We run closure-panel lines in several car body shops, are paid by the finished panel and repair our own machines.
We need a robotic cell that handles bonnets for hemming and sealing. The controller, hemming tools and sealing nozzle are ours.

1. Volume is 100 cells a year. Aim for €80,000 each in parts and assembly.
2. The robot carries 165 kg, gripper included, at its tool flange. It reaches at least 2.4 m from its vertical axis to the wrist centre, and can face every direction round its base.
3. The three main axes reach at least 90°/s and the wrist axes 150°/s. The robot returns to a taught point within ±0.2 mm.
4. The tool flange follows ISO 9409-1-125-6-M10, so that our other tools fit.
5. The bonnet is 1.58 m by 1.0 m, weighs 13 kg and is oily. It must stay held in a 20 m/s² stop, and if power or air fails.
6. An outer skin, an inner panel and a door wait in the cell. Workers load them by hand and lean on the supports with up to 500 N. The inner panel must lie centred both ways. Models change about four times a year.
7. The bay is 5.7 m by 7.2 m. Its long sides need guards at least 2 m high, with no more than 180 mm open at the floor, that bear a 500 N push at 1.1 m. Our light curtains close the ends.
8. The concrete floor falls by up to 15 mm, and the panel supports must stand level on it. We make the patch under the robot flat within 1 mm.
9. Our hoist lifts 1,000 kg, and the robot goes in as one load.
10. Supplies are 400 V three-phase and air at 6 bar. The shop is at 10 to 40 °C.
11. Any motor can be changed without opening another drive, and grease renewed without dismantling. Axis positions survive a power cut; what keeps them is renewed from outside.
12. An overrun of a main axis may spoil only cheap, exchangeable parts.

---

**What the load asks of the arm**

A bonnet has to be turned over, tilted and presented edge-on, which needs six axes. I set axis 2 at 350 mm forward and 670 mm up, a lower arm of 1,120 mm, and a forearm of 1,200 mm raised by 270 mm. With axis 2 at its 80° limit the wrist centre reaches 350 + 1,103 + 1,230 = 2,683 mm.

At full reach the payload stands 2.55 m from axis 2: 165 × 9.81 × 2.55 = 4,130 N m. The elbow with its reducer and four motors, about 180 kg at 1.10 m, adds 1,940 N m. That already passes the 6,000 N m of a 360 mm reducer, before the forearm, wrist and lower arm are counted. The shoulder needs balancing.

**Choices that shape the cell**

| Choice | Alternative | Why it loses |
|---|---|---|
| Floor-mounted arm | Gantry | It spans 5 m and must clear a 1.58 m bonnet on edge above the supports; its columns stand where workers load |
| Gas spring at axis 2 | Counterweight | 7,700 N m at 0.6 m takes 1,300 kg; the hoist lifts 1,000 |
| Wrist motors above the elbow | Motors at the wrist | 33 kg moved 1.1 m forward adds 360 N m to axis 3, nearly all of the 370 it has left |
| Swinging stop at axis 1 | Fixed block | The 64 mm buffer at 255 mm radius alone blocks 14°, so some directions are lost |
| Centring slides set by hand | Four driven carriages | Drives and wiring for four changes a year don't fit the price aim |

**Balancing the shoulder**

The gas spring gives 20 kN open and 30 kN closed. At full reach it pushes with 27.6 kN on a 279 mm lever, which is 7,700 N m. By estimate this leaves at most 2,600 N m forward and 5,520 N m leaning back. The spring swings outside the lower arm, on pins pressed into the turret and the arm.

**Six drives**

Cycloidal reducers carry the joints on their own main bearings. Axis 1 has its spur pair before the reducer, so that backlash is divided by 45. Two gears with 0.18 mm of play each, at 144 mm radius, give 0.36 / 144 / 45 × 2,683 = 0.15 mm at full reach.

| Axis | Static need with 165 kg at the flange | Rated / peak, N m | Speed |
|---|---|---|---|
| 1 | none; it only accelerates | 3,450 / 9,000 | 110°/s |
| 2 | 5,520 N m at most (estimate) | 6,000 / 12,000 | 105°/s |
| 3 | 2,350 payload + about 980 forearm and wrist | 3,700 / 9,300 | 110°/s |
| 4, 5 | 165 × 9.81 × 0.225 = 364 N m from the payload | 950 / 1,500 | 170°/s |
| 6 | load centre up to 0.30 m off its axis | 490 / 1,029 | 260°/s |

Axis 2 sets the speed limit: 4,000 rpm / 220 = 18.2 rpm, or 109°/s. The motors' brakes hold the arm; on axis 2, 45 N m × 220 = 9,900 N m.

**Three shafts through one forearm**

The wrist motors drive three concentric shafts. The forearm tube is 134 mm outside with a 13 mm wall. The payload bends the root of its straight part with 165 × 9.81 × 0.93 m / 136,500 mm³ = 11 MPa. Axis 3's whole peak torque would give 9,300,000 / 136,500 = 68, and A356-T6 yields at about 165, so it is enough and saves weight far out on the arm. The alloy grows more than the steel shafts, so the middle shaft's rear bearing floats. A lip seal in a cast wall keeps the front reducer's grease out of the hollow tube.

**Overruns and cables at the joints**

Axes 1 to 3 end on 46 mm steel pins in polyurethane sleeves. At axis 2's peak torque a pin takes 12,000 / 0.216 = 56 kN, about 66 mm out of its seat: 56,000 × 66 / 9,560 = 390 MPa, against a yield of 650 for 42CrMo4 of this thickness. After a full-speed crash the pin bends, is drawn out by its M12 thread and renewed. At axis 1 the pin pushes a swinging lever against one of two cast lugs, which leaves ±180°.

Power, signal and air trunks rise through the hollow first reducer. Split clamps on base and turret grip them, and the free length between takes the twist. A steel tube carries the arm's hose across the lower arm's path at the elbow.

**Holding an oily bonnet**

The gripper is a frame of slotted aluminium profile with six 100 mm cups; four hold this bonnet and the upper pair serves a larger panel. A stop asks 13 × (20 + 9.81) = 388 N. Treaded cups should hold 300 N each along oiled sheet, 1,200 N together. Non-return valves keep the vacuum when air or power fails.

**Supports and guards**

The three supports are welded from 70 × 70 × 4 mm tube on M20 jack screws. One leg alone under 500 N at its top moves 0.35 mm. On the inner panel's table, two crossed beams carry four carriages, which are pushed up to the panel's edge and clamped. Each beam has a scale with its zero at the table's centre, read at the carriage's inner end, which is flush with its guides. The two side carriages are set to equal readings; those at nose and rear, where the panel's edges differ, each to its own reading for every model.

The guard is ten posts and eight mesh panels, framed in 30 × 30 × 2 mm tube. A push of 500 N at 1.1 m bends a panel's side tube between its two clips with 225,000 / 1,800 = 125 MPa. Tube of 20 × 20 × 1.5 mm would bear 225,000 / 600 = 375 MPa, and S235 yields at 235.

Whoever serves the door or the table stands past the light curtains, within the arm's swing. So crossing one keeps the robot stopped until a reset button is pressed. The button comes loose with the cell, for the controller's safety circuit, and is fixed outside, in full view of the bay.

**Pieces and how they are made at 100 a year**

| Pieces | Material | Process and what it asks |
|---|---|---|
| Base, turret, lower arm, elbow housing, wrist body | ductile iron | sand cast, milled; 1.5° draft, 4 mm stock on most faces, cored walls |
| Forearm, tilt housing | A356-T6 | sand cast, machined; deeper threads |
| Spur gears | 16MnCr5 | turned, hobbed, case hardened, ground |
| Shafts, pins, tool flange | 42CrMo4 | turned |
| Steel brackets, plates, tabs | S235 | laser cut, some bent |
| Trunk clamps, covers, gripper's outriggers | 6061-T6 | sawn and machined, turned or laser cut |
| Gripper frame | 6063-T6 profile | sawn, drilled, tapped |
| Supports, guards | S235 tube | sawn, welded, coated |

Pattern cost is bearable at this volume; die-casting tools are not. Reducers, motors, mitre gears, gas spring, cups and ejector are bought.

**Assembly and repair**

The turret goes on the base with reducer 1, then come the lower arm, gas spring and elbow. The forearm is built on the bench with its shafts and wrist body; the wrist motors and tilt housing follow. Harness, gripper, supports and guards come last.

Each motor comes off its own flange, and the spur pinions pass through the motor seats. As the brake is in the motor, the arm must be slung before motor 2 or 3 comes off, for motor 2 also tied down against the gas spring, and the gripper propped before a wrist motor does. The three wrist motors share one gear case, which is drained first. The encoder battery lies outside the base under its own cover.

**Check against the brief**

| Target | Verdict |
|---|---|
| €80,000 | not costed; served by hand-set slides, sawn tube, sand casting and shared motor frames |
| 165 kg | not shown on axis 2: its 5,520 of 6,000 N m is an estimate, to be redone with weighed parts and the gas spring at 10 and 40 °C; axis 3 reaches its rating with the load's centre about 0.23 m off the flange |
| 2.4 m, every direction | met by the arm: 2,683 mm, ±180°; missed in the cell towards the near guard |
| 90 and 150°/s | met: slowest 105 and 170°/s |
| ±0.2 mm | to be tested |
| ISO flange | met: six M10 on 125 mm, 80 mm recess |
| Bonnet held in a stop or failure | to be tested; 3.1 times by calculation |
| Three panels, 500 N lean | met by the welded frames: leg 16 MPa of 235; a rest's M16 stem, pushed sideways alone, bears 500 × 194 / 244 = 400 MPa and must be of class 8.8 (640), not specified yet; rests and clamped carriages to be tested |
| Inner panel centred | to be tested: the carriages are set by hand, to millimetre scales |
| Bay | size met: 5.12 × 6.43 m over the post feet; the guards themselves close 6.28 m, which leaves 7.2 − 6.28 = 0.92 m of each long side open, unless the buyer sets the light curtains at the end posts: to be asked |
| Guards | height and gap met: 2.2 m, 150 mm, or 165 where the floor falls; under the push the post bears 88 MPa and a panel's side tube 125, and S235 yields at 235, but an M10 anchor is drawn with 550 / 0.138 = 4,000 N, and its hold in this floor must be proved |
| 15 mm floor fall | met: supports adjust 24 mm down, 48 up |
| 1,000 kg | about 900 kg by estimate; to be weighed |
| 400 V, 6 bar | met: 400 V motors, ejector run on 6 bar |
| 10 to 40 °C | to be tested |
| Repair, positions kept | grease met, through outside ports; positions met, by a battery for 10 Ah / 0.6 mA = 1.9 years; motors 1 to 3 met, with the arm secured for 2 and 3; motors 4 to 6 missed, as they share one gear case |
| Overrun | to be tested, after a sum for the reducer's main bearings under the 190 kN that bend a pin |

Points that stay open:
- With the gripper pointing down, the wrist reaches about 2.4 m. The near support is 2.15 m away, but the door's is 2.9 m and the table 3.7 m, so workers or a neighbouring robot must serve those two, if the buyer agrees.
- One guard row stands 706 mm from axis 1, so the controller's safe zones must cut axes 1 and 2 short there.
- Reducers 4 and 5 reach their life only at a mean of 600 N m over a cycle, and reducer 6 at 412; the cycle's means are still to be calculated.
- The inner shaft runs at 3,030 rpm and whirls at about 3,500. That is close: a trial run must clear it, or axis 6 be held to 200°/s, which makes 2,330.

**What is to be done next**

The model that follows has neither separate gear cases nor the missing reach; both points hold up its release.

1. A question to the buyer: may the shared gear case be opened to change a wrist motor? Separate cases need a larger elbow casting.
2. Another: may the robot fall short of the near guard, the inner panel and the door? Reaching 2.4 m towards both guards leaves 5.7 − 2 × 2.625 = 0.45 m for gripper and guards.
3. A third: can the light curtains stand at the guards' end posts? If not, each row must be made 0.92 m longer.

design.py (build123d, millimetres) builds the pieces and their assembly, and ends with product, the parts list, where each made piece names the folder of its shop programs. Its other words: bodies: what moves as one, the first standing still; joins: how the copies of a body hold; joints: a tree, each at 0 in the pose drawn; stops: copies that meet at the end of a range; loops: pins that close a linkage; couples: gears, screws, belts and cables; followers: pushed along until they touch; cables: drawn only; order: each copy with the way it comes from, and how far; show: about six seconds of the product at work; stands: false if it is held, hung or bolted down; mounted: what a wall, door or bench holds; pushed: stays until it is moved on; yearly: how many are made in a year; spec: the ratings, loads, sizes and flows of such a product; drives: what moves each axis; tools: tool points with their payload. Part 1 of 6:

FILE: design.py
"""Six-axis 165 kg panel-handling robot with its vacuum gripper, in a bonnet hemming and sealing cell."""

import functools
import math
from bisect import bisect
from collections import defaultdict, namedtuple
from itertools import accumulate

from build123d import *


# ---------------------------------------------------------------- the chain of axes
SHOULDER_X, SHOULDER_Z = 350, 670       # axis 2
ARM_LENGTH = 1120                       # axis 2 to axis 3
ELBOW_RISE = 270                        # axis 3 to axis 4
FOREARM_REACH = 1200                    # axis 3 to the wrist centre
FLANGE_REACH = 225                      # wrist centre to the tool face
AXIS_Z = SHOULDER_Z + ARM_LENGTH + ELBOW_RISE
WRIST_X = SHOULDER_X + FOREARM_REACH

# ---------------------------------------------------------------- house standards
DRAFT, STOCK = 1.5, 4                   # sand castings: draft, and machining stock
LEAD_IN, EDGE_BREAK, FINE_BREAK = 0.8, 0.5, 0.2             # at milled seats, on turned edges, and on shoulders of 1 or less
SEAL_CONE, LIP_LEAD = 20, 2.5           # the angle of every lead-in that a lip seal passes, and its fall at the end of a shaft (ISO 6194)
SLIP, WIDE_SLIP = 0.04, 0.15            # comes off a spigot that slides into its seat, and off one over 120 across
HEAVY_PRESS, PRESS, LIGHT_PRESS = 0.08, 0.02, 0.012         # interference where friction alone holds, of a mitre gear or bearing, and at the small bearings
GLUE_GAP = 0.02                         # play of a bearing ring that floats, or is set with retaining compound
CORD, CORD_GROOVE = 3, (2.4, 4)         # all O-rings; their groove's depth and width, for a squeeze of 20 %
PITCH = {3: 0.5, 4: 0.7, 5: 0.8, 6: 1, 8: 1.25, 10: 1.5, 12: 1.75, 16: 2, 20: 2.5, 24: 3}
TAP_DRILL = {3: 2.5, 4: 3.3, 5: 4.2, 6: 5, 8: 6.8, 10: 8.5, 12: 10.2, 16: 14, 20: 17.5, 24: 21}
CLEARANCE = {3: 3.4, 4: 4.5, 5: 5.5, 6: 6.6, 8: 9, 10: 11, 12: 13.5, 16: 17.5, 20: 22}
HEAD = {3: 5.5, 4: 7, 5: 8.5, 6: 10, 8: 13, 10: 16, 12: 18, 16: 24, 20: 30}         # ISO 4762
SOCKET = {3: 2.5, 4: 3, 5: 4, 6: 5, 8: 6, 10: 8, 12: 10, 16: 14, 20: 17}
COUNTERBORE = {5: 10, 6: 11, 8: 15, 10: 18, 12: 20, 16: 26}
DRILL_POINT, JIG_POINT, RUN_OUT = 140, 118, 3               # carbide drills, and those of the radial drill, which makes the reamed holes; pitches drilled past a blind thread
WAYS = {"+X": (1, 0, 0), "-X": (-1, 0, 0), "+Y": (0, 1, 0), "-Y": (0, -1, 0), "+Z": (0, 0, 1), "-Z": (0, 0, -1)}
ON_FLOOR = (Align.CENTER, Align.CENTER, Align.MIN)
HANGING = (Align.CENTER, Align.CENTER, Align.MAX)

# Machined features. Each stands on a plane whose z points out of the metal.
Spot = namedtuple("Spot", "face d hole rise", defaults=(0, 8))              # a round flat, or a ring from hole to d
Flat = namedtuple("Flat", "face x0 x1 y0 y1 rise", defaults=(10,))          # a face milled right across
Bore = namedtuple("Bore", "face d depth cored fit rise seal", defaults=(0, True, 0, False))     # cored: its size as cast; rise: stock over its mouth; seal: it takes a lip seal
Slot = namedtuple("Slot", "face length width depth")                        # along the face's x, round at both ends
Tapped = namedtuple("Tapped", "face spots size depth through", defaults=(False,))
Drilled = namedtuple("Drilled", "face spots d depth sink_d sink", defaults=(0, 0))      # through, with a counterbore
Reamed = namedtuple("Reamed", "face spots d depth")
# Steps (diameter, z where it ends) from start upward; grooves: d, z0, z1; cones: d and z of a corner, its fall, and its angle unless it leads into a seal
Turned = namedtuple("Turned", "start outside inside grooves cones", defaults=((), (), ()))
Spur = namedtuple("Spur", "module teeth z0 z1")


def facing(way, x=0, y=0, z=0):
    """The plane through that point that looks that way."""
    return Plane((x, y, z), x_dir=WAYS["+Y" if "X" in way else "+X"], z_dir=WAYS[way])


def polar(radius, degrees):
    return radius * math.cos(math.radians(degrees)), radius * math.sin(math.radians(degrees))


def ring(circle, count, first=0, without=()):
    """Points on a bolt circle."""
    return [polar(circle / 2, first + 360 * k / count) for k in range(count) if k not in without]


def radial(frame, radius, degrees, z):
    """The plane that looks outward from the z axis of frame, at that place."""
    return Plane(frame.from_local_coords((*polar(radius, degrees), z)), x_dir=frame.z_dir, z_dir=frame.from_local_coords(polar(1, degrees)) - frame.origin)


def grid(xs, ys):
    return [(x, y) for x in xs for y in ys]


def belt(circles):
    """The face inside a belt that runs anticlockwise round circles (x, y, r); a negative r is a hollow corner."""
    normals = []
    for (x0, y0, r0), (x1, y1, r1) in zip(circles, circles[1:] + circles[:1]):
        normals.append(math.atan2(y1 - y0, x1 - x0) - math.acos((r0 - r1) / math.hypot(x1 - x0, y1 - y0)))
    on = lambda c, a: (c[0] + c[2] * math.cos(a), c[1] + c[2] * math.sin(a))
    edges = []
    for k, circle in enumerate(circles):
        a, b = normals[k - 1], normals[k]
        sweep = (b - a) % math.tau if circle[2] > 0 else -((a - b) % math.tau)
        edges += [Edge.make_three_point_arc(on(circle, a), on(circle, a + sweep / 2), on(circle, b)),
                  Edge.make_line(on(circle, b), on(circles[(k + 1) % len(circles)], b))]
    return Face(Wire(edges))


def rounded_box(x0, x1, y0, y1, r):
    return [(x0 + r, y0 + r, r), (x1 - r, y0 + r, r), (x1 - r, y1 - r, r), (x0 + r, y1 - r, r)]


def drafted(circles, plane, reach, edge=0, draft=DRAFT):
    """A cast block that rises from its outline on the parting plane by reach, either way, with draft and a round edge."""
    with BuildPart() as block:
        with BuildSketch():
            add(belt(circles) if len(circles) > 1 else Face(Wire.make_circle(circles[0][2], Plane(circles[0][:2]))))
        extrude(amount=abs(reach), taper=draft)
        if edge:
            fillet(block.faces().sort_by(Axis.Z)[-1].edges(), edge)
    return plane * (block.part if reach > 0 else block.part.mirror(Plane.XY))


def revolved(points, plane=Plane.XY):
    """A solid of revolution about the plane's z from points (r, z), or (r, z, radius) at a round corner."""
    with BuildPart() as solid:
        with BuildSketch(Plane(plane.origin, plane.x_dir, -plane.y_dir)) as half:
            with BuildLine():
                Polyline(*[p[:2] for p in points], close=True)
            make_face()
            for r, z, radius in (p for p in points if len(p) > 2):
                fillet(half.vertices().sort_by_distance((r, z, 0))[0], radius)
        revolve(axis=Axis(plane.origin, plane.z_dir))
    return solid.part


def drum(d, z0, z1, plane=Plane.XY):
    return Solid.make_cylinder(d / 2, z1 - z0, plane.offset(z0))


def cone_length(fall, angle=SEAL_CONE):
    return fall / math.tan(math.radians(angle))


def contour(start, steps, inside=False, sharp=0, cones=()):
    """The (r, z) line of a stepped diameter, with its cones, and its other outside corners broken, but for those of the diameter sharp."""
    side, line, z0 = -1 if inside else 1, [], start
    leads = {(d, z): (fall, cone_length(fall, *angle)) for d, z, fall, *angle in cones}
    for k, (d, z1) in enumerate(steps):
        before, after = (steps[j][0] if 0 <= j < len(steps) else None for j in (k - 1, k + 1))
        rises = (d if other is None else side * (d - other) / 2 for other in (before, after))
        breaks = (0 if d in (0, sharp) or rise < 0.6 else EDGE_BREAK if rise > 1.1 else FINE_BREAK for rise in rises)
        (low, low_run), (high, high_run) = (leads.get((d, z), (size, size)) for z, size in zip((z0, z1), breaks))
        line += [(d / 2 - side * low, z0), (d / 2, z0 + low_run)][:1 + bool(low)] + [(d / 2, z1 - high_run), (d / 2 - side * high, z1)][:1 + bool(high)]
        z0 = z1
    return [point for point, before in zip(line, [None, *line]) if not before or math.dist(point, before) > 1e-6]


def turn(shape, sharp=0):
    """Adds a turned body about z."""
    bore = contour(shape.start, shape.inside or [(0, shape.outside[-1][1])], inside=True, cones=shape.cones)
    add(revolved(contour(shape.start, shape.outside, sharp=sharp, cones=shape.cones) + bore[::-1]))
    for d, z0, z1 in shape.grooves:
        add(revolved([(d / 2, z0), (d, z0), (d, z1), (d / 2, z1)]), mode=Mode.SUBTRACT)


def face_groove(face, bore):
    """The groove in a flat for an O-ring of that bore."""
    deep, wide = CORD_GROOVE
    return Spot(face.offset(-deep), bore + CORD + wide, bore + CORD - wide, deep)


def cord_bore(seat):
    """The bore of the O-ring on a spigot of that diameter."""
    return round(seat - 2 * CORD_GROOVE[0], 1)


def spigot_groove(seat, z):
    return cord_bore(seat), z - CORD_GROOVE[1] / 2, z + CORD_GROOVE[1] / 2


def drill_depth(hole):
    """How deep the full diameter of the drill goes under a thread or a reamed hole."""
    return hole.depth + (RUN_OUT * PITCH[hole.size] if isinstance(hole, Tapped) else 0.5)


def pilot_drill(hole):
    return TAP_DRILL[hole.size] if isinstance(hole, Tapped) else hole.d - 0.2


def hole_profile(hole):
    if isinstance(hole, Drilled):
        mouth = [(hole.sink_d / 2, 6), (hole.sink_d / 2, -hole.sink), (hole.d / 2, -hole.sink)] if hole.sink_d else [(hole.d / 2, 0)]
        return [(0, mouth[0][1]), *mouth, (hole.d / 2, -hole.depth), (0, -hole.depth)]
    r, core = (hole.size if isinstance(hole, Tapped) else hole.d) / 2, pilot_drill(hole) / 2
    if isinstance(hole, Tapped) and hole.through:
        return [(0, 0), (r, 0), (r, -hole.depth), (0, -hole.depth)]
    deep, point = drill_depth(hole), JIG_POINT if isinstance(hole, Reamed) else DRILL_POINT
    return [(0, 0), (r, 0), (r, -hole.depth), (core, -hole.depth), (core, -deep), (0, -deep - core / math.tan(math.radians(point / 2)))]


def lead_length(bore):
    return cone_length(LEAD_IN) if bore.seal else LEAD_IN


def machine(*features):
    """Cuts these features out of the piece in hand."""
    for f in features:
        with Locations(f.face):
            if isinstance(f, Spot):
                add(revolved([(f.hole / 2, 0), (f.d / 2, 0), (f.d / 2, f.rise), (f.hole / 2, f.rise)]), mode=Mode.SUBTRACT)
            elif isinstance(f, Flat):
                with Locations((f.x0, f.y0)):
                    Box(f.x1 - f.x0, f.y1 - f.y0, f.rise, align=Align.MIN, mode=Mode.SUBTRACT)
            elif isinstance(f, Bore):
                r, lead = f.d / 2, LEAD_IN * f.fit
                add(revolved([(0, f.rise), *[(r + lead, f.rise)] * bool(f.rise), (r + lead, 0), *[(r, -lead_length(f))] * f.fit, (r, -f.depth), (0, -f.depth)]), mode=Mode.SUBTRACT)
            elif isinstance(f, Slot):
                add(stadium(f.length, f.width, -f.depth, 0), mode=Mode.SUBTRACT)
            else:
                with Locations(*f.spots):
                    add(revolved(hole_profile(f)), mode=Mode.SUBTRACT)


def stadium(length, width, z0, z1):
    half = (length - width) / 2
    return Solid.extrude(Plane.XY.offset(z0) * belt([(-half, 0, width / 2), (half, 0, width / 2)]), (0, 0, z1 - z0))


def seats(holes, lift=0):
    """Where the screws of these holes bear, lift above their face."""
    return [holes.face.location * Pos(x, y, lift) for x, y in holes.spots]


# ---------------------------------------------------------------- flowing cast bodies
def section(x, y0, y1, z0, z1, n, mid, slope):
    """The outline across X at x: y0 to y1 wide at height mid, z0 to z1 high. n: 2 an ellipse, 6 nearly square. Both halves lean in from mid by slope, the draft."""
    y, half, edges = (y0 + y1) / 2, (y1 - y0) / 2, []
    for high in (z1 - mid, z0 - mid):
        lean = min(slope * abs(high), 0.6 * half)
        turns = [k * math.pi / 400 for k in range(401)]
        rise = [abs(math.sin(t)) ** (2 / n) if 0 < k < 400 else 0 for k, t in enumerate(turns)]
        fine = [Vector(x, y + (half - lean * r) * math.copysign(abs(math.cos(t)) ** (2 / n), math.cos(t)), mid + high * r) for t, r in zip(turns, rise)]
        run = [0, *accumulate((b - a).length for a, b in zip(fine, fine[1:]))]
        spots = [(bisect(run, s := run[-1] * k / 12) - 1, s) for k in range(1, 12)]
        points = [fine[0], *(fine[i] + (fine[i + 1] - fine[i]) * ((s - run[i]) / (run[i + 1] - run[i])) for i, s in spots), fine[-1]]
        ways = [Vector(0, -lean, way * high).normalized() * (run[-1] / 12) for way in (1, -1)]
        edges.append(Edge.make_spline(points, ways, parameters=list(range(13)), scale=False))
    return Wire(edges)


def even(rows, count):
    """Rows at even steps, on curves that pass through the given ones and never overshoot them."""
    steps = [b[0] - a[0] for a, b in zip(rows, rows[1:])]
    rates = [[(v - u) / h for u, v in zip(a, b)] for a, b, h in zip(rows, rows[1:], steps)]
    slopes = [rates[0], *([2 * p * q / (p + q) if p * q > 0 else 0 for p, q in zip(a, b)] for a, b in zip(rates, rates[1:])), rates[-1]]
    out = []
    for i in range(count):
        s, k = i * sum(steps) / (count - 1), 0
        while k < len(steps) - 1 and s > steps[k]:
            s, k = s - steps[k], k + 1
        t, h = s / steps[k], steps[k]
        out.append([(1 + 2 * t) * (1 - t) ** 2 * a + t * (1 - t) ** 2 * h * p + t * t * (3 - 2 * t) * b + t * t * (t - 1) * h * q
                    for a, b, p, q in zip(rows[k], rows[k + 1], slopes[k], slopes[k + 1])])
    return out


def body(rows, wall=0, at=Plane.XY, count=16):
    """A smooth solid along X through rows (x, y0, y1, z0, z1, n, mid); with wall, the room inside it."""
    rows = [(x, y0 + wall, y1 - wall, z0 + wall, z1 - wall, n, mid) for x, y0, y1, z0, z1, n, mid in rows]
    return Solid.make_loft([at * section(*row, math.tan(math.radians(DRAFT))) for row in even(rows, count)])


# ---------------------------------------------------------------- bought drives
# A motor's origin is the middle of its flange face, and its shaft points to -z.
Motor = namedtuple("Motor", "square flange pilot circle screw stack length cap_d cap rotor_d shaft_d shaft key end_screw cord")
LARGE_MOTOR = Motor(180, 18, 114.3, 200, 12, 165, 208, 110, 55, 105, 35, 60, (10, 8, 5), 12, 130)       # key: wide, high, sunk; cord: the O-ring under it
SHOULDER_MOTOR = LARGE_MOTOR._replace(stack=205, length=248)
SMALL_MOTOR = Motor(130, 12, 110, 145, 8, 135, 175, 80, 42, 72, 22, 36, (6, 6, 3.5), 8, 118)
MOTOR_PILOT, MOTOR_COLLAR = 4, 6        # how far the pilot and the shaft's collar stand out of the flange
AXIS_MOTORS = {1: ("Large", LARGE_MOTOR), 2: ("Shoulder", SHOULDER_MOTOR), 3: ("Large", LARGE_MOTOR), **dict.fromkeys((4, 5, 6), ("Small", SMALL_MOTOR))}

# A reducer's origin is the middle of the face of its case flange that is screwed down; its z points out of that seat.
Reducer = namedtuple("Reducer", "flange_d flange circle screws screw body_d back front carrier_d carrier bolt_circle bolts bolt bore first", defaults=(0,))      # first: the angle of its first screw
REDUCER_1 = Reducer(430, 35, 404, 24, 12, 376, 12, 70, 330, 85, 270, 18, 16, 132)
REDUCER_2 = Reducer(360, 22, 338, 24, 12, 314, 63, 37, 232, 50, 180, 18, 16, 62)
REDUCER_3 = Reducer(288, 22, 268, 24, 10, 245, 63, 37, 200, 50, 155, 18, 12, 62)
REDUCER_4 = Reducer(186, 42, 170, 16, 8, 150, 26, 44, 128, 47, 108, 12, 8, 68, 360 / 32)
REDUCER_5 = Reducer(183, 15, 167, 16, 8, 150, 43, 24, 128, -49, 108, 12, 8, 44)
REDUCER_6 = Reducer(159, 18, 145, 16, 6, 130, 18, 31, 110, 35, 58, 8, 10, 30, 360 / 32)
REDUCER_RATIOS = {1: 45, 2: 220, 3: 190, 4: 65, 5: 65, 6: 70}
UNIT_GAP = 0.1                          # between the parts of a bought unit that turn against each other
WRIST_SPIGOT = (80, 4)                  # on the carriers of reducers 4 and 5
THREAD_DEPTH = {5: 11, 6: 15, 8: 18, 10: 21, 12: 26, 16: 32}
ALLOY_THREAD_DEPTH = {5: 14, 6: 18, 8: 26}                  # in the A356-T6 castings a loaded screw takes 2.5 diameters or more
DOWEL, SMALL_DOWEL = (10, 20), (6, 16)  # they clock each reducer's case and carrier, and the forearm
ZERO_HOLE = (6, 12)                     # one in each link of a joint: a gauge with two pins enters both only at the axis's zero
PORT, PORT_THREAD, PLUG_LENGTH = 10, 13, 10                 # grease ports


def case_spots(reducer, without=()):
    return ring(reducer.circle, reducer.screws, reducer.first, without)


def case_holes(reducer, face, without=(), depths=THREAD_DEPTH):
    return Tapped(face, case_spots(reducer, without), reducer.screw, depths[reducer.screw])


def dowel_hole(face, spot, size):
    return Reamed(face, [spot], size[0], size[1] / 2)


def dowel_size(reducer):
    return DOWEL if reducer.screw >= 10 else SMALL_DOWEL


def case_dowel(reducer, face):
    """Between the first two screws."""
    return dowel_hole(face, polar(reducer.circle / 2, reducer.first + 180 / reducer.screws), dowel_size(reducer))


def carrier_dowel(reducer, face, side=1):
    """Inside the bolt circle of a large carrier, outside that of the last, else on it; side -1 on a face that is turned over."""
    radius = reducer.bolt_circle / 2
    spot = (radius - 20, 0) if reducer.screw >= 10 else (radius + 19, 0) if reducer is REDUCER_6 else polar(radius, side * 180 / reducer.bolts)
    return dowel_hole(face, spot, dowel_size(reducer))


def opposite(hole):
    """A dowel's hole in the part that lies on that face."""
    return hole._replace(face=Plane(hole.face.origin, hole.face.x_dir, -hole.face.z_dir), spots=[(x, -y) for x, y in hole.spots], depth=hole.depth + 1)


def clocking_slot(hole):
    """In place of that hole, a slot that points at the axis: the spigot centres the reducer, and the dowel only clocks it."""
    middle = hole.face.from_local_coords(hole.spots[0])
    return Slot(Plane(middle, x_dir=middle - hole.face.origin, z_dir=hole.face.z_dir), hole.d + 1.5, hole.d + GLUE_GAP, hole.depth)


def zero_hole(frame, radius, degrees, z):
    return Reamed(radial(frame, radius, degrees, z), [(0, 0)], *ZERO_HOLE)


def ports(*faces, wall):
    """A way through the wall under each face, and its thread."""
    return [hole for face in faces for hole in (Drilled(face, [(0, 0)], TAP_DRILL[PORT], wall), Tapped(face, [(0, 0)], PORT, PORT_THREAD))]


def motor_holes(motor, face):
    return Tapped(face, ring(motor.circle, 4, 45), motor.screw, 22)


def grease_ways(pad):
    """Inlet and drain beside a motor, into the pocket behind its reducer, and their threads."""
    ways = Drilled(pad.face, [(0, -108), (0, 108)], TAP_DRILL[PORT], EAR_BACK - EAR_SEAT - EAR_POCKET)
    return ways, Tapped(pad.face, ways.spots, PORT, PORT_THREAD)


REDUCER_PORTS = {REDUCER_1: ports(radial(Plane.XY, REDUCER_1.body_d / 2, -90, REDUCER_1.front - 9), wall=24),        # the drain, at its lowest point
                 REDUCER_4: ports(*(radial(Plane.XY, REDUCER_4.flange_d / 2, a, REDUCER_4.flange / 2) for a in (90, -90)), wall=25)}

# A stop pin bears 390 MPa at the peak torque of axis 2, 330 at that of axis 3 and 290 at that of axis 1; 42CrMo4 yields at 750.
# Its buffer takes a slow overrun. At full speed (3 kJ on axis 2) the pin bends by some 15 at 190 kN, and is warmed, drawn out by its thread and renewed.
# That force presses the mouth of its seat with 325 MPa, which the iron bears.
STOP_D, STOP_SEAT, BUFFER_D, BUFFER_LENGTH, OVERRUN = 46, 100, 64, 85, 2        # each buffer is met 2 degrees past its range
STOP_BOSS, BUFFER_START, LUG_CROWN, LUG_ROOT = STOP_D / 2 + 20, 8, 12, 36


def stop_seat(face, pad=STOP_D + 10, rise=5, cored=0):
    return Spot(face, pad, 0, rise), Bore(face, STOP_D, STOP_SEAT, cored)


# ---------------------------------------------------------------- base
FOOT_X, FOOT_Y, FOOT_R, FOOT_TOP = 235, 200, 55, 38         # centres and radius of the four lugs
DRUM_D, BASE_TOP, BASE_WALL = 476, 185, 18
CARRIER_SEAT, DECK_UNDER = 175, 147
TUNNEL_END, TUNNEL_HALF, TUNNEL_TOP = -450, 125, 170
BASE_NOSE = rounded_box(150, 268, -135, 135, 30)
BASE_SOLE = Flat(facing("-Z"), TUNNEL_END, FOOT_X + FOOT_R, -FOOT_Y - FOOT_R, FOOT_Y + FOOT_R, STOCK)
BASE_FACE = Spot(facing("+Z", z=BASE_TOP), DRUM_D, REDUCER_1.carrier_d - 20, 7.5)
BASE_RECESS = Bore(BASE_FACE.face, REDUCER_1.carrier_d, BASE_TOP - CARRIER_SEAT, 88)
BASE_SEAL = (85, 110, 12)
BASE_SEAL_SEAT = Bore(facing("+Z", z=CARRIER_SEAT), BASE_SEAL[1], BASE_SEAL[2] + 3, 88, seal=True)
BASE_CORD = 200
BASE_GROOVE = face_groove(BASE_SEAL_SEAT.face, BASE_CORD)
BASE_UNDERSIDE = Spot(facing("-Z", z=DECK_UNDER), REDUCER_1.bolt_circle + 32, REDUCER_1.bolt_circle - 32, STOCK)
BASE_BOLT_HOLES = Drilled(BASE_SEAL_SEAT.face, ring(REDUCER_1.bolt_circle, REDUCER_1.bolts), CLEARANCE[16], CARRIER_SEAT - DECK_UNDER)
# M20 bolts in bonded sleeves 205 deep, no two nearer than 130; resin fills their play in these holes. A pair takes 22 kN at the peak torque of axis 2, and holds 80.
ANCHOR_HOLES = Drilled(facing("+Z", z=FOOT_TOP), [(sx * x, sy * y) for sx, sy in grid((-1, 1), (-1, 1)) for x, y in ((262, 195), (134, 227))], CLEARANCE[20], FOOT_TOP)
LIFTING_THREADS = Tapped(ANCHOR_HOLES.face, grid((-200, 200), (-222, 222)), 20, FOOT_TOP, True)      # for four eye bolts
LOCATING_HOLES = Reamed(facing("-Z"), grid((222,), (-168, 168)), 16, 25)         # for the pins of a floor plate
BASE_DOWEL = carrier_dowel(REDUCER_1, BASE_SEAL_SEAT.face)
BASE_ZERO = zero_hole(Plane.XY, DRUM_D / 2 - 4, 90, BASE_TOP - 20)
TUNNEL_BOSSES = [(-352, -108, 42), (-266, -116, 46)]
# The turret's stop pin swings a lever over against one of two cast lugs, so that axis 1 has its whole turn and no more
# The lug backs the lever right opposite the pin. The 160 kN that bend the pin bear on it with 270 MPa at most, and shear its root with 50.
LEVER_X, LEVER_LENGTH, LEVER_SWING, LEVER_THICK, LEVER_ROOT, LEVER_TIP = -400, 165, 26, 20, 36, 20
LEVER_SCREW, LEVER_PLAY = (20, 30, 16, 22), 0.9             # the screw: its shoulder's size and length, its thread's size and length
LEVER_FLANK = LEVER_SWING - math.degrees(math.asin((LEVER_ROOT - LEVER_TIP) / LEVER_LENGTH))       # the angle of the side that meets a lug
LEVER_NOSE = 25                         # the taper runs on so far, and the returning pin meets it from the side, not end on
LEVER_WAYS = [Plane((LEVER_X, 0, BASE_TOP), x_dir=polar(1, side * LEVER_FLANK), z_dir=(0, 0, 1)) for side in (-1, 0, 1)]
STOP_LUG_SPAN, STOP_LUG_HEIGHT, STOP_LUG_BACK, STOP_LUG_R = (70, 130), 22, 108, 10      # along the lever; y of its outer corners' centres
LEVER_PAD = [(LEVER_X + x, y, LEVER_ROOT - 2) for x, y in ((0, 0), polar(LEVER_LENGTH, -LEVER_FLANK), polar(LEVER_LENGTH, LEVER_FLANK))]
STOP_TIE = rounded_box(-352, -284, -100, 100, 8)            # a thick band of the tunnel's roof, from lug to lug
LEVER_FACES = [Slot(way.shift_origin(way.from_local_coords((LEVER_LENGTH / 2, 0))).offset(deep), LEVER_LENGTH + 2 * LEVER_ROOT, 2 * LEVER_ROOT, deep)
               for way, deep in zip(LEVER_WAYS, (STOP_LUG_HEIGHT, STOCK, STOP_LUG_HEIGHT))]
LEVER_SEAT = Bore(facing("+Z", LEVER_X, 0, BASE_TOP), LEVER_SCREW[0], LEVER_SCREW[1] - LEVER_THICK - LEVER_PLAY)
LEVER_THREAD = Tapped(LEVER_SEAT.face, [(0, 0)], LEVER_SCREW[2], BASE_TOP - TUNNEL_TOP + BASE_WALL, True)
LEVER_EYE = Reamed(facing("+Z", z=LEVER_THICK), [(0, 0)], LEVER_SCREW[0], LEVER_THICK + 2)
BASE_EARTH = Tapped(facing("+Z", z=TUNNEL_TOP), [(-428, -58)], 6, BASE_WALL, True)        # its lug lies under the roof
# A split clamp on each side of axis 1 grips the three trunks, whose cores are potted in their conduits there: no twist or pull reaches a socket or a gland
TRUNK_CLAMP, TRUNK_SCREW_SPOTS, TRUNK_SQUEEZE = (104, 20, 20), [(-43, 0), (43, 0)], 0.4         # one half: long, wide, high
TRUNK_PLACES = {"power": -19, "signal": 8, "air": 27}       # along the clamp
ROOF_RIB = (-312, 28, 132)              # it crosses the tunnel under the lugs, and carries the base's clamp: x, width, and z of its underside
BASE_CLAMP_SCREWS = Tapped(Plane((ROOF_RIB[0], -32, ROOF_RIB[2]), x_dir=WAYS["-Y"], z_dir=WAYS["-Z"]), TRUNK_SCREW_SPOTS, 6, THREAD_DEPTH[6])
PLATE_SCREWS = Tapped(facing("-X", TUNNEL_END), [*grid((-114, 114), (-25, -120)), *grid((-60, 60), (-161,))], 6, 12)
FIXTURE_D = 8.5                         # holes by which the large castings are screwed to the machine's table
BASE_FIXTURE = Drilled(facing("+Z", z=TUNNEL_TOP), [*grid((-425, -378), (-88, 88)), *grid((232,), (-92, 92))], FIXTURE_D, 30)

# ---------------------------------------------------------------- turret
TURRET_SEAT, TURRET_DECK, MOTOR_1_SEAT = CARRIER_SEAT + REDUCER_1.carrier, 340, 356
CENTRE_TEETH, PINION_1_TEETH = Spur(3, 96, 0, 30), Spur(3, 24, 0, 32)
MOTOR_1_X = -CENTRE_TEETH.module * (CENTRE_TEETH.teeth + PINION_1_TEETH.teeth) / 2
CENTRE_GEAR_Z = 284
EAR_SEAT, EAR_BACK, EAR_POCKET = -5, 105, 66                # y of the reducer's seat and of the motor's, on turret and elbow alike
EAR_WEB = 22                            # y of the inner side of the ears' near wall
NOSE_X, NOSE_Z, NOSE_R = 424, 395, 64   # the gas spring's lower pivot
PIVOT_FACE, SPRING_Y = -222, -267       # y of both pivots' seats, and of the gas spring, whose boot swings clear of the arm's hose
SHOULDER_BUFFER, ELBOW_BUFFER = (216, -56), (193, 53)       # radius and angle about the joint
SHOULDER_LUG, ELBOW_LUG = 205, 186      # the radius at which the crowns of the lower arm's lugs stand
SHOULDER_RANGE, ELBOW_RANGE = (-60, 80), (-125, 85)         # forward and down count positive
EAR_R = REDUCER_2.flange_d / 2 + 4
COLUMN = [(112, 305, 35), (225, 305, 35), (NOSE_X, NOSE_Z, NOSE_R + 2), (SHOULDER_X, SHOULDER_Z, EAR_R)]
SADDLE = [(104, 296, 30), (250, 302, 36), (NOSE_X, NOSE_Z, NOSE_R - 4), (114, 414, 40)]
SADDLE_NEAR, SADDLE_FAR = -150, 165
NOSE_FLAT = [(NOSE_X, NOSE_Z, 30), (NOSE_X + 68, NOSE_Z + 6, 5), (NOSE_X + 45, NOSE_Z + 46, 5)]        # a flat pad on the upper front of the nose
TURRET_SOLE = Spot(facing("-Z", z=TURRET_SEAT), REDUCER_1.flange_d + 4, REDUCER_1.body_d - 20, 7.5)
TURRET_RECESS = Bore(TURRET_SOLE.face, REDUCER_1.body_d, REDUCER_1.back + 1, REDUCER_1.body_d - 12)
TURRET_RING = case_holes(REDUCER_1, TURRET_SOLE.face, without=(12,))
MOTOR_1_PAD = Spot(facing("+Z", MOTOR_1_X, z=MOTOR_1_SEAT), 270, 80, 6)
MOTOR_1_PILOT = Bore(MOTOR_1_PAD.face, LARGE_MOTOR.pilot, 8, 84)
MOTOR_1_GROOVE = face_groove(MOTOR_1_PAD.face, LARGE_MOTOR.cord)
MOTOR_1_SCREWS = motor_holes(LARGE_MOTOR, MOTOR_1_PAD.face)
SLEEVE_PAD = Spot(facing("+Z", z=TURRET_DECK), 138, 76, 6)
SLEEVE_SEAT = Bore(SLEEVE_PAD.face, 94, 22, 80)
SLEEVE_SCREWS = Tapped(SLEEVE_PAD.face, ring(116, 4, 45), 6, 11)
SHOULDER_FACE = Spot(facing("-Y", SHOULDER_X, EAR_SEAT, SHOULDER_Z), 2 * EAR_R + 10, REDUCER_2.body_d - 20, 5)
SHOULDER_POCKET = Bore(SHOULDER_FACE.face, REDUCER_2.body_d, EAR_POCKET, REDUCER_2.body_d - 14)
SHOULDER_RING = case_holes(REDUCER_2, SHOULDER_FACE.face)
SHOULDER_STOP = stop_seat(SHOULDER_FACE.face.shift_origin(SHOULDER_FACE.face.from_local_coords(polar(*SHOULDER_BUFFER))), cored=STOP_D - 12)
TURRET_STOP = stop_seat(facing("-Z", 255, 0, BASE_TOP + 2 + BUFFER_LENGTH), BUFFER_D + 4, 9, STOP_D - 12)
PILLAR_WINDOW_Z, PILLAR_PRINT = 412, 50                     # that pin's pillar is cored from its mouth up to a window across it
RIM_THREADS = [Tapped(radial(Plane.XY, REDUCER_1.flange_d / 2, side * (52.5 + 15 * k), 292), [(0, 0)], 12, 20) for side in (-1, 1) for k in range(6)]      # for dogs that narrow axis 1
TURRET_DOWELS = [case_dowel(REDUCER_1, TURRET_SOLE.face), case_dowel(REDUCER_2, SHOULDER_FACE.face)]
TURRET_ZEROS = [zero_hole(Plane.XY, REDUCER_1.flange_d / 2, 90, 310), zero_hole(SHOULDER_FACE.face, EAR_R - 1, 0, -65)]
HARNESS_SCREWS = Tapped(facing("+Y", y=SADDLE_FAR), [(106, -366), (126, -420)], 8, 14)
NOSE_PAD = Spot(facing("-Y", NOSE_X, PIVOT_FACE, NOSE_Z), 2 * NOSE_R, 0, STOCK)
NOSE_BORE = Bore(NOSE_PAD.face, 50, 60, 42)                 # the pivot pin's shank is thicker than its journal, as the spring's swing bends it to and fro
BOX_SCREWS = Tapped(facing("-Y", 176, SADDLE_NEAR + 2, 400), [(-45, 0), (45, 0)], 6, 12)
BOX_PADS = [Spot(BOX_SCREWS.face.shift_origin(BOX_SCREWS.face.from_local_coords(p)), 26, 0, 3) for p in BOX_SCREWS.spots]
GREASE_PORTS = Drilled(facing("+Z", z=TURRET_DECK), grid((-40, 40), (-110, 110)), FIXTURE_D, 22)
GREASE_THREADS = Tapped(GREASE_PORTS.face, GREASE_PORTS.spots, PORT, 20, True)
TURRET_FIXTURE = Drilled(facing("-Y", y=SADDLE_NEAR), [(311, 333), (312, 412), (338, 356), (340, 410), (308, 375), (168, 385), (180, 405), (188, 366)], FIXTURE_D, 26)
MOTOR_2_PAD = Spot(facing("+Y", SHOULDER_X, EAR_BACK, SHOULDER_Z), 270, 90, STOCK)
MOTOR_2_PILOT = Bore(MOTOR_2_PAD.face, LARGE_MOTOR.pilot, EAR_BACK - EAR_SEAT - EAR_POCKET, 100)
MOTOR_2_GROOVE = face_groove(MOTOR_2_PAD.face, LARGE_MOTOR.cord)
MOTOR_2_SCREWS = motor_holes(LARGE_MOTOR, MOTOR_2_PAD.face)
SHOULDER_GREASE = grease_ways(MOTOR_2_PAD)

# ---------------------------------------------------------------- lower arm, about axis 2
ARM_PARTING, ARM_WALL = -104, 14
ARM_AXES = Plane((0, 0, 0), x_dir=(0, 0, 1), z_dir=(0, -1, 0))
ARM_ROWS = [(40, -160, 160, 50, 160, 5, 104), (200, -143, 143, 42, 160, 5, 104), (420, -134, 134, 28, 160, 4.5, 104), (630, -127, 127, 28, 160, 4.5, 104),
            (800, -121, 121, 36, 160, 4.5, 104), (900, -120, 120, 44, 164, 4.5, 104), (1000, -127, 127, 50, 178, 5, 104), (1090, -138, 138, 50, 182, 5, 104)]
Hub = namedtuple("Hub", "z r near opening reducer")         # near: y of its cover's seat
HUBS = (Hub(0, 181, -166, 222, REDUCER_2), Hub(ARM_LENGTH, 158, -188, 190, REDUCER_3))
HUB_FAR, HUB_CARRIER, HUB_FLOOR = -47, EAR_SEAT - REDUCER_2.carrier, -85
HUB_FACES = [Spot(facing("+Y", 0, HUB_FAR, h.z), min(h.reducer.flange_d + 8, 2 * h.r - 6), h.reducer.carrier_d - 20, STOCK) for h in HUBS]
HUB_RECESSES = [Bore(f.face, h.reducer.carrier_d, HUB_FAR - HUB_CARRIER, 0, True, STOCK) for f, h in zip(HUB_FACES, HUBS)]
HUB_BOLT_HOLES = [Drilled(facing("+Y", 0, HUB_CARRIER, h.z), ring(h.reducer.bolt_circle, h.reducer.bolts), CLEARANCE[h.reducer.bolt], HUB_CARRIER - HUB_FLOOR) for h in HUBS]
HUB_FLOORS = [Spot(facing("-Y", 0, HUB_FLOOR, h.z), h.opening - 8, h.reducer.bolt_circle - 40, STOCK) for h in HUBS]
COVER_SEATS = [Spot(facing("-Y", 0, h.near, h.z), h.opening + 50, h.opening - 10, STOCK) for h in HUBS]
COVER_SCREWS = [Tapped(s.face, ring(h.opening + 26, 6), 6, 11) for s, h in zip(COVER_SEATS, HUBS)]
ARM_PIVOT = (54, 778)                   # the gas spring's upper pivot
ARM_PIVOT_PAD = Spot(facing("-Y", ARM_PIVOT[0], PIVOT_FACE, ARM_PIVOT[1]), 92, 0, STOCK)
ARM_PIVOT_BORE = Bore(ARM_PIVOT_PAD.face, NOSE_BORE.d, NOSE_BORE.depth)
ARM_DOWELS = [carrier_dowel(h.reducer, holes.face) for h, holes in zip(HUBS, HUB_BOLT_HOLES)]
ARM_ZEROS = [zero_hole(facing("-Y", z=h.z), h.r, degrees, 70) for h, degrees in zip(HUBS, (0, 160))]
HOSE_X, HOSE_D, CLAMP_SEAT = -53, 36, -165
CLAMP_PADS = [Spot(facing("-Y", HOSE_X - 30, CLAMP_SEAT, z), 40, 0, STOCK) for z in (300, 820)]
CLAMP_SCREWS = Tapped(facing("-Y", 0, CLAMP_SEAT), [(p.face.origin.X, p.face.origin.Z) for p in CLAMP_PADS], 8, 12)
ARM_BOSS = rounded_box(112, 129, 911, 939, 4)               # on the front edge, with a thread for the user's fittings that a screw keeps shut
ARM_BOSS_THREAD = Tapped(facing("+X", 129, ARM_PARTING, 925), [(0, 0)], 8, 12)
ARM_FIXTURE = [Drilled(facing(way, y=y), [(x, side * z) for x, z in ((-20, 230), (60, 230), (-20, 880), (20, 640), (0, 470))], FIXTURE_D, 44) for way, y, side in (("-Y", -168, 1), ("+Y", -24, -1))]

# ---------------------------------------------------------------- elbow housing, about axis 3
WRIST_GEAR_TEETH, WRIST_PINION_TEETH = 68, 40               # module 2.5
MOTOR_PITCH = 2.5 * (WRIST_GEAR_TEETH + WRIST_PINION_TEETH) / 2
MOTOR_WALL, ELBOW_FRONT, CASE_R = 180, 305, 113             # x of the wrist motors' seat and of the forearm's
CASE_HALF, CASE_SIDE = 76, 208          # half the gear case's height, and half its width
ELBOW_EAR = [(0, 0, 155), (205, 60, 62), (272, 160, 26), (*polar(*ELBOW_BUFFER), STOP_BOSS - 1)]
CASE_BANDS, BAND_RISE = ((212, 246), (268, 287)), 6         # two raised bands round the gear case
GUSSET_BEAD, BEAD_R, BEAD_RISE = [(168, -8), (243, 31), (283, 152)], 10, 7          # a rounded rib along the gusset's lower edge
ELBOW_FACE = Spot(facing("-Y", y=EAR_SEAT), 314, REDUCER_3.body_d - 20, 5)
ELBOW_POCKET = Bore(ELBOW_FACE.face, REDUCER_3.body_d, EAR_POCKET, REDUCER_3.body_d - 14)
ELBOW_RING = case_holes(REDUCER_3, ELBOW_FACE.face)
ELBOW_STOP = stop_seat(ELBOW_FACE.face.shift_origin(ELBOW_FACE.face.from_local_coords(polar(*ELBOW_BUFFER))), cored=STOP_D - 12)
MOTOR_3_PAD = Spot(facing("+Y", y=EAR_BACK), 314, 90, STOCK)
MOTOR_3_PILOT = Bore(MOTOR_3_PAD.face, LARGE_MOTOR.pilot, MOTOR_2_PILOT.depth, 100)
MOTOR_3_GROOVE = face_groove(MOTOR_3_PAD.face, LARGE_MOTOR.cord)
MOTOR_3_SCREWS = motor_holes(LARGE_MOTOR, MOTOR_3_PAD.face)
ELBOW_GREASE = grease_ways(MOTOR_3_PAD)
BRACKET_SCREWS = Tapped(MOTOR_3_PAD.face, [(-122, -15), (-112, -62)], 8, 14)
WRIST_MOTOR_WALL = Flat(facing("-X", MOTOR_WALL, 0, ELBOW_RISE), -CASE_SIDE - 10, CASE_SIDE + 10, -70, 70, 10)
WRIST_MOTOR_FACES = [facing("-X", MOTOR_WALL, y, ELBOW_RISE) for y in (MOTOR_PITCH, -MOTOR_PITCH, 0)]      # axes 4, 5 and 6
WRIST_MOTOR_PILOTS = [Bore(face, SMALL_MOTOR.pilot, 26, 100) for face in WRIST_MOTOR_FACES]
WRIST_MOTOR_GROOVES = [face_groove(face, SMALL_MOTOR.cord) for face in WRIST_MOTOR_FACES]
WRIST_MOTOR_SCREWS = Tapped(WRIST_MOTOR_WALL.face, [(y + u, v) for y in (MOTOR_PITCH, -MOTOR_PITCH, 0) for u, v in ring(SMALL_MOTOR.circle, 4, 45)], 8, 16)
FOREARM_SEAT = Spot(facing("+X", ELBOW_FRONT, 0, ELBOW_RISE), 2 * CASE_R + 6, 160, 7.5)
FOREARM_PILOT = Bore(FOREARM_SEAT.face, 180, 34, 170)
FOREARM_SCREWS_D = 203
FOREARM_SCREW_ANGLES = [side * (30 + 24 * k) for side in (1, -1) for k in range(6)]     # six above and six below, all blind, with 7 of iron to the pinions' wells
FOREARM_SCREWS = Tapped(FOREARM_SEAT.face, [polar(FOREARM_SCREWS_D / 2, a) for a in FOREARM_SCREW_ANGLES], 10, THREAD_DEPTH[10])
ELBOW_DOWELS = [case_dowel(REDUCER_3, ELBOW_FACE.face), dowel_hole(FOREARM_SEAT.face, (0, FOREARM_SCREWS_D / 2), DOWEL)]
ELBOW_ZERO = zero_hole(ELBOW_FACE.face, 154, 160, -50)
ELBOW_FIXTURE = Drilled(facing("-Y", y=-10), [(195, 36), (232, 68), (180, 72), (228, 122), (196, 106)], FIXTURE_D, 34)
CASE_FIXTURE = [Drilled(face, [polar(FOREARM_SCREWS_D / 2, side * FOREARM_SCREW_ANGLES[k]) for k in (1, 4, 9)], FIXTURE_D, 68)
                for face, side in ((FOREARM_SEAT.face, 1), (WRIST_MOTOR_WALL.face.offset(8), -1))]

# ---------------------------------------------------------------- forearm, along its own z from the elbow's face
FOREARM_FLANGE, FOREARM_LENGTH, FOREARM_SPIGOT = 22, 668, 8
FOREARM_FLANGE_D, TUBE_R, BELL_D = 224, 67, 188
FOREARM_GROOVE = spigot_groove(FOREARM_PILOT.d, -FOREARM_SPIGOT / 2)
FOREARM_SKIN = [(0, -20), (115, -20), (115, 24), (88, 26.5, 3), (76, 172, 8), (TUBE_R, 190, 12), (TUBE_R, 518, 4), (TUBE_R + 4, 524, 4), (TUBE_R + 4, 558, 6), (BELL_D / 2, 568, 12),
                (BELL_D / 2, 680), (0, 680)]
BULKHEAD, BULKHEAD_BORE, FOREARM_SEAL = (614, 632), 64, (52, 72, 8)         # a wall and a lip seal shut reducer 4's grease off from the hollow arm
FOREARM_ROOM = [(0, -50), (125, -50), (125, -3), (93, -3, 1), (93, -11), (33, -11), (33, 13, 4), (74, 17, 10), (62, 170, 20), (54, 190, 20), (54, 566, 10), (70, 584, 10),
                (70, BULKHEAD[0], 6), (BULKHEAD_BORE / 2, BULKHEAD[0], 2), (BULKHEAD_BORE / 2, BULKHEAD[1] + 3), (70, BULKHEAD[1] + 3, 3),
                (70, 671), (104, 671), (104, 710), (0, 710)]        # the core, which also forms both end faces
ROOT_BEARING = (50, 80, 16)             # 6010
FOREARM_ROOT = Spot(facing("-Z", z=-FOREARM_SPIGOT), 196, 60)
ROOT_BEARING_SEAT = Bore(FOREARM_ROOT.face, ROOT_BEARING[1], ROOT_BEARING[2], 66)
RETAINER_SCREWS = Tapped(FOREARM_ROOT.face, ring(100, 4, 45), 5, THREAD_DEPTH[5])
FOREARM_BOLT_HOLES = Drilled(facing("-Z"), FOREARM_SCREWS.spots, CLEARANCE[10], FOREARM_FLANGE)
FOREARM_COLLAR = Spot(facing("+Z", z=FOREARM_FLANGE), 230, 184, 5)
BELL_FACE = Spot(facing("+Z", z=FOREARM_LENGTH), BELL_D + 6, 130)
BELL_SEAT = Bore(BELL_FACE.face, REDUCER_4.body_d, REDUCER_4.back + 2, 140)
BULKHEAD_FACE = Spot(facing("+Z", z=BULKHEAD[1]), 96, 0, STOCK)
FOREARM_SEAL_SEAT = Bore(BULKHEAD_FACE.face, FOREARM_SEAL[1], FOREARM_SEAL[2] + 3, BULKHEAD_BORE, seal=True)
FOREARM_DRAIN = ports(radial(Plane.XY, BELL_D / 2, -90, BULKHEAD[0] - 16), wall=25)         # on the seal's dry side, where it tells of a leak
BELL_RING = case_holes(REDUCER_4, BELL_FACE.face, depths=ALLOY_THREAD_DEPTH)
FOREARM_DOWELS = [opposite(dowel_hole(Plane.XY, ELBOW_DOWELS[1].spots[0], DOWEL)), case_dowel(REDUCER_4, BELL_FACE.face)]
FOREARM_ZERO = zero_hole(Plane.XY, BELL_D / 2, -75, FOREARM_LENGTH - 50)
WRIST_Z = FOREARM_REACH - ELBOW_FRONT   # the wrist centre on the forearm's axis

# ---------------------------------------------------------------- wrist body and tilt housing, about the wrist centre
WRIST_BACK = FOREARM_LENGTH + REDUCER_4.carrier - WRIST_Z
HEAD_R, HEAD_HALF, CHEEK_GAP, HEAD_BEVEL = 64, 56, 59, 8    # the bevel leaves the tilt housing a wall of 7 at its gear case
NECK_ROWS = [(-162, -60, 60, -58, 58, 2.2, 0), (-140, -54, 54, -46, 46, 2.6, 0), (-110, -52, 52, -45, 45, 3, 0), (-30, -50, 50, -45, 45, 3, 0)]
NECK_BEARING = (35, 72, 17)             # 6207
Bevel = namedtuple("Bevel", "module teeth face back hub_d bore key")            # mitre gears; back: from the apex
TUBE_KEY = (8, 5, 3.1)                  # DIN 6885-3; the walls of the hollow shafts take no larger one, and it bears 80 MPa at peak torque
CORE_KEY, CORE_KEY_LENGTH = (5, 5, 3), 20                   # all along axis 6; without the press fits it would bear 88 MPa at peak torque
LARGE_BEVEL, SMALL_BEVEL = Bevel(2.5, 26, 12, 50, 46, 35, TUBE_KEY), Bevel(2, 20, 8, 38, 24, 14, CORE_KEY)
SHIMS = {14: (20, 1), 35: (45, 1.5), 56: (72, 3)}           # DIN 988, by their bore: outside, and the pack that is picked to set a mesh or to close a stack
MITRE_SCREW, MITRE_NOSE = (5, 5), 2.5    # a large gear's set screw; how far a shaft stands out of a small one, for its circlip
MITRE_THREAD = Tapped(facing("-X", -LARGE_BEVEL.hub_d / 2, 0, LARGE_BEVEL.back - 7), [(0, 0)], MITRE_SCREW[0], (LARGE_BEVEL.hub_d - LARGE_BEVEL.bore) / 2 + 0.5, True)
WRIST_FLANGE_D = 136
NECK_BORE = [(WRIST_SPIGOT[0], WRIST_BACK + WRIST_SPIGOT[1] + 1), (NECK_BEARING[1], SHIMS[56][1] - LARGE_BEVEL.back), (69.4, -26)]
WRIST_RING = Tapped(facing("-X", WRIST_BACK), ring(REDUCER_4.bolt_circle, REDUCER_4.bolts), 8, 15)
HEAD_NEAR = Spot(facing("-Y", y=-HEAD_HALF), 2 * HEAD_R + 6, 66, STOCK)
HEAD_PILOT = Bore(HEAD_NEAR.face, WRIST_SPIGOT[0], WRIST_SPIGOT[1] + 2, 72)
HEAD_RING = Tapped(HEAD_NEAR.face, ring(REDUCER_5.bolt_circle, REDUCER_5.bolts, without=(6,)), 8, 15)
HEAD_FAR = Spot(facing("+Y", y=HEAD_HALF), 2 * HEAD_R + 6, 0, 12)
CARTRIDGE_D, CARTRIDGE_PILOT, CARTRIDGE_CIRCLE = 70, 46, 58

HEAD_CARTRIDGE_SEAT = Bore(HEAD_FAR.face, CARTRIDGE_PILOT, 24)
HEAD_CARTRIDGE_SCREWS = Tapped(HEAD_FAR.face, ring(CARTRIDGE_CIRCLE, 4, 45), 5, ALLOY_THREAD_DEPTH[5])
HEAD_DOWEL_OUT = 4                      # the head's dowel is pressed in first, and stands out so little that the tilt housing's cheek passes over it
WRIST_DOWELS = [carrier_dowel(REDUCER_4, WRIST_RING.face, -1), carrier_dowel(REDUCER_5, HEAD_NEAR.face)._replace(depth=SMALL_DOWEL[1] - HEAD_DOWEL_OUT)]
TILT_ZERO_ANGLE = -90 - 180 / REDUCER_5.screws
WRIST_ZEROS = [zero_hole(facing("+X", WRIST_BACK), WRIST_FLANGE_D / 2, -75, 12), zero_hole(facing("-Y"), HEAD_R, TILT_ZERO_ANGLE, -25)]
HEAD_PORTS = ports(facing("+Z", z=HEAD_R), facing("-Z", z=-HEAD_R), wall=HEAD_R - HEAD_PILOT.cored / 2 + 1)       # for its mitre gears and reducer 5
SIDE_TEETH = Spur(2, 53, 7, 23)
CROSS_X = SIDE_TEETH.module * SIDE_TEETH.teeth
NEAR_CHEEK, FAR_CHEEK, GEAR_FLOOR = -105, 118, 92
NEAR_CHEEK_R, FAR_CHEEK_R, TILT_FRONT, TILT_R = 99, 74, 165, 82
TILT_RANGE, NECK_ROOM = 125, 48         # the neck's half height, with its clearance
NEAR_CHEEK_FACE = Spot(facing("-Y", y=NEAR_CHEEK), 2 * NEAR_CHEEK_R + 2, 134, STOCK)
NEAR_CHEEK_SEAT = Bore(NEAR_CHEEK_FACE.face, REDUCER_5.body_d, -NEAR_CHEEK - CHEEK_GAP, 140)
NEAR_CHEEK_RING = case_holes(REDUCER_5, NEAR_CHEEK_FACE.face, depths=ALLOY_THREAD_DEPTH)
TILT_FIXTURE = Drilled(NEAR_CHEEK_FACE.face, NEAR_CHEEK_RING.spots[6:11], TAP_DRILL[8], NEAR_CHEEK_SEAT.depth)
FAR_CHEEK_FACE = Flat(facing("+Y", y=FAR_CHEEK), -FAR_CHEEK_R - 5, CROSS_X + FAR_CHEEK_R + 5, -FAR_CHEEK_R - 5, FAR_CHEEK_R + 5, STOCK)
GEAR_POCKET = Slot(facing("+Y", CROSS_X / 2, FAR_CHEEK), CROSS_X + 114, 114, FAR_CHEEK - GEAR_FLOOR)
SUPPORT_BEARING, SUPPORT_SEAL = (70, 90, 10), (70, 85, 8)   # 6814
SUPPORT_SEAL_Y, SUPPORT_Y = 63, 74      # the shoulders on which they stop
SUPPORT_SEAT = Bore(facing("+Y", y=GEAR_FLOOR), SUPPORT_BEARING[1] - PRESS, GEAR_FLOOR - SUPPORT_Y, 76)
SUPPORT_SEAL_SEAT = Bore(facing("+Y", y=SUPPORT_Y), SUPPORT_SEAL[1], SUPPORT_Y - SUPPORT_SEAL_Y, SUPPORT_SEAT.cored, seal=True)
CROSS_RECESS = Bore(facing("+Y", CROSS_X, GEAR_FLOOR), CARTRIDGE_D + 1, GEAR_FLOOR - HEAD_HALF, 62, False)
CROSS_SEAT = Bore(facing("+Y", CROSS_X, HEAD_HALF), CARTRIDGE_PILOT, 34)
CROSS_SCREWS = Tapped(CROSS_SEAT.face, HEAD_CARTRIDGE_SCREWS.spots, 5, ALLOY_THREAD_DEPTH[5])
SIDE_COVER_SCREWS = Tapped(GEAR_POCKET.face, [(sx * (CROSS_X / 2 + x), y) for sx in (-1, 1) for x, y in (polar(65, a) for a in (-90, -30, 30, 90))], 5, THREAD_DEPTH[5])
TILT_FACE = Spot(facing("+X", TILT_FRONT), 2 * TILT_R + 2, 110, 21)
TILT_SEAT = Bore(TILT_FACE.face, REDUCER_6.body_d, REDUCER_6.back + 1, 56)
TILT_RING = case_holes(REDUCER_6, TILT_FACE.face, depths=ALLOY_THREAD_DEPTH)
TILT_DOWELS = [case_dowel(REDUCER_5, NEAR_CHEEK_FACE.face), case_dowel(REDUCER_6, TILT_FACE.face)]
TILT_ZEROS = [zero_hole(facing("-Y"), NEAR_CHEEK_R - 1, TILT_ZERO_ANGLE, 70), zero_hole(facing("+X"), TILT_R, -90, TILT_FRONT - 13)]
TILT_PORTS = [*ports(*(facing(way, CROSS_X / 2, (GEAR_FLOOR + FAR_CHEEK) / 2, side * (FAR_CHEEK_R - 2)) for way, side in (("+Z", 1), ("-Z", -1))), wall=16),      # side gears
              *ports(facing("+Z", 126, 0, TILT_R), facing("-Z", 126, 0, -TILT_R), wall=51)]       # last mitre gears and reducer 6


# ---------------------------------------------------------------- gears, shafts and their seats
BACKLASH, PRESSURE_ANGLE = 0.06, 20     # backlash of one gear, in modules
Keyseat = namedtuple("Keyseat", "shaft key middle length")  # DIN 6885, on the +x side of a shaft
Gear = namedtuple("Gear", "blank teeth bore key", defaults=(0, None))
WASHERS = {8: (9, 28, 3), 12: (13.5, 44, 4)}                # DIN 440
PILOT_BEARING, CORE_BEARING, CROSS_BEARING, EYE_BEARING = (35, 55, 10), (15, 24, 5), (15, 32, 9), (40, 62, 40)      # 6907, 6802, 6002, NA6908
NOSE_BEARING = (14, 25, 17)             # NK17/16 on an inner ring, close behind the inner shaft's mitre gear
NEEDLE_RACES, NEEDLE_WIDTHS = {NOSE_BEARING: 17, EYE_BEARING: 48}, {NOSE_BEARING: 16, EYE_BEARING: 40}      # the inner rings' outside, and the outer rings' width
SEAL_GRIP, LIP_GRIP = 0.2, 0.8          # by which a lip seal is tight in its bore and on its shaft
CIRCLIPS = {14: (13.4, 1, 2.1), 15: (14.3, 1, 2.2), 35: (33, 1.5, 3.9)}     # DIN 471: groove, thickness, width


def tip_d(teeth):
    return teeth.module * (teeth.teeth + 2)


INPUT_1_TOP, INPUT_1_BORE = CENTRE_GEAR_Z + 3, 100
CENTRE_GEAR = Gear(Turned(0, [(tip_d(CENTRE_TEETH), CENTRE_TEETH.z1)], [(REDUCER_1.bore, 3), (INPUT_1_BORE, 15), (240, CENTRE_TEETH.z1)]), CENTRE_TEETH, REDUCER_1.bore)
CENTRE_GEAR_HOLES = Drilled(facing("+Z", z=15), ring(116, 6), CLEARANCE[8], 12)
PINION_1 = Gear(Turned(0, [(58, 35), (tip_d(PINION_1_TEETH), 67)], [(LARGE_MOTOR.shaft_d, 55), (46, 67)]), PINION_1_TEETH._replace(z0=35, z1=67), LARGE_MOTOR.shaft_d, LARGE_MOTOR.key)
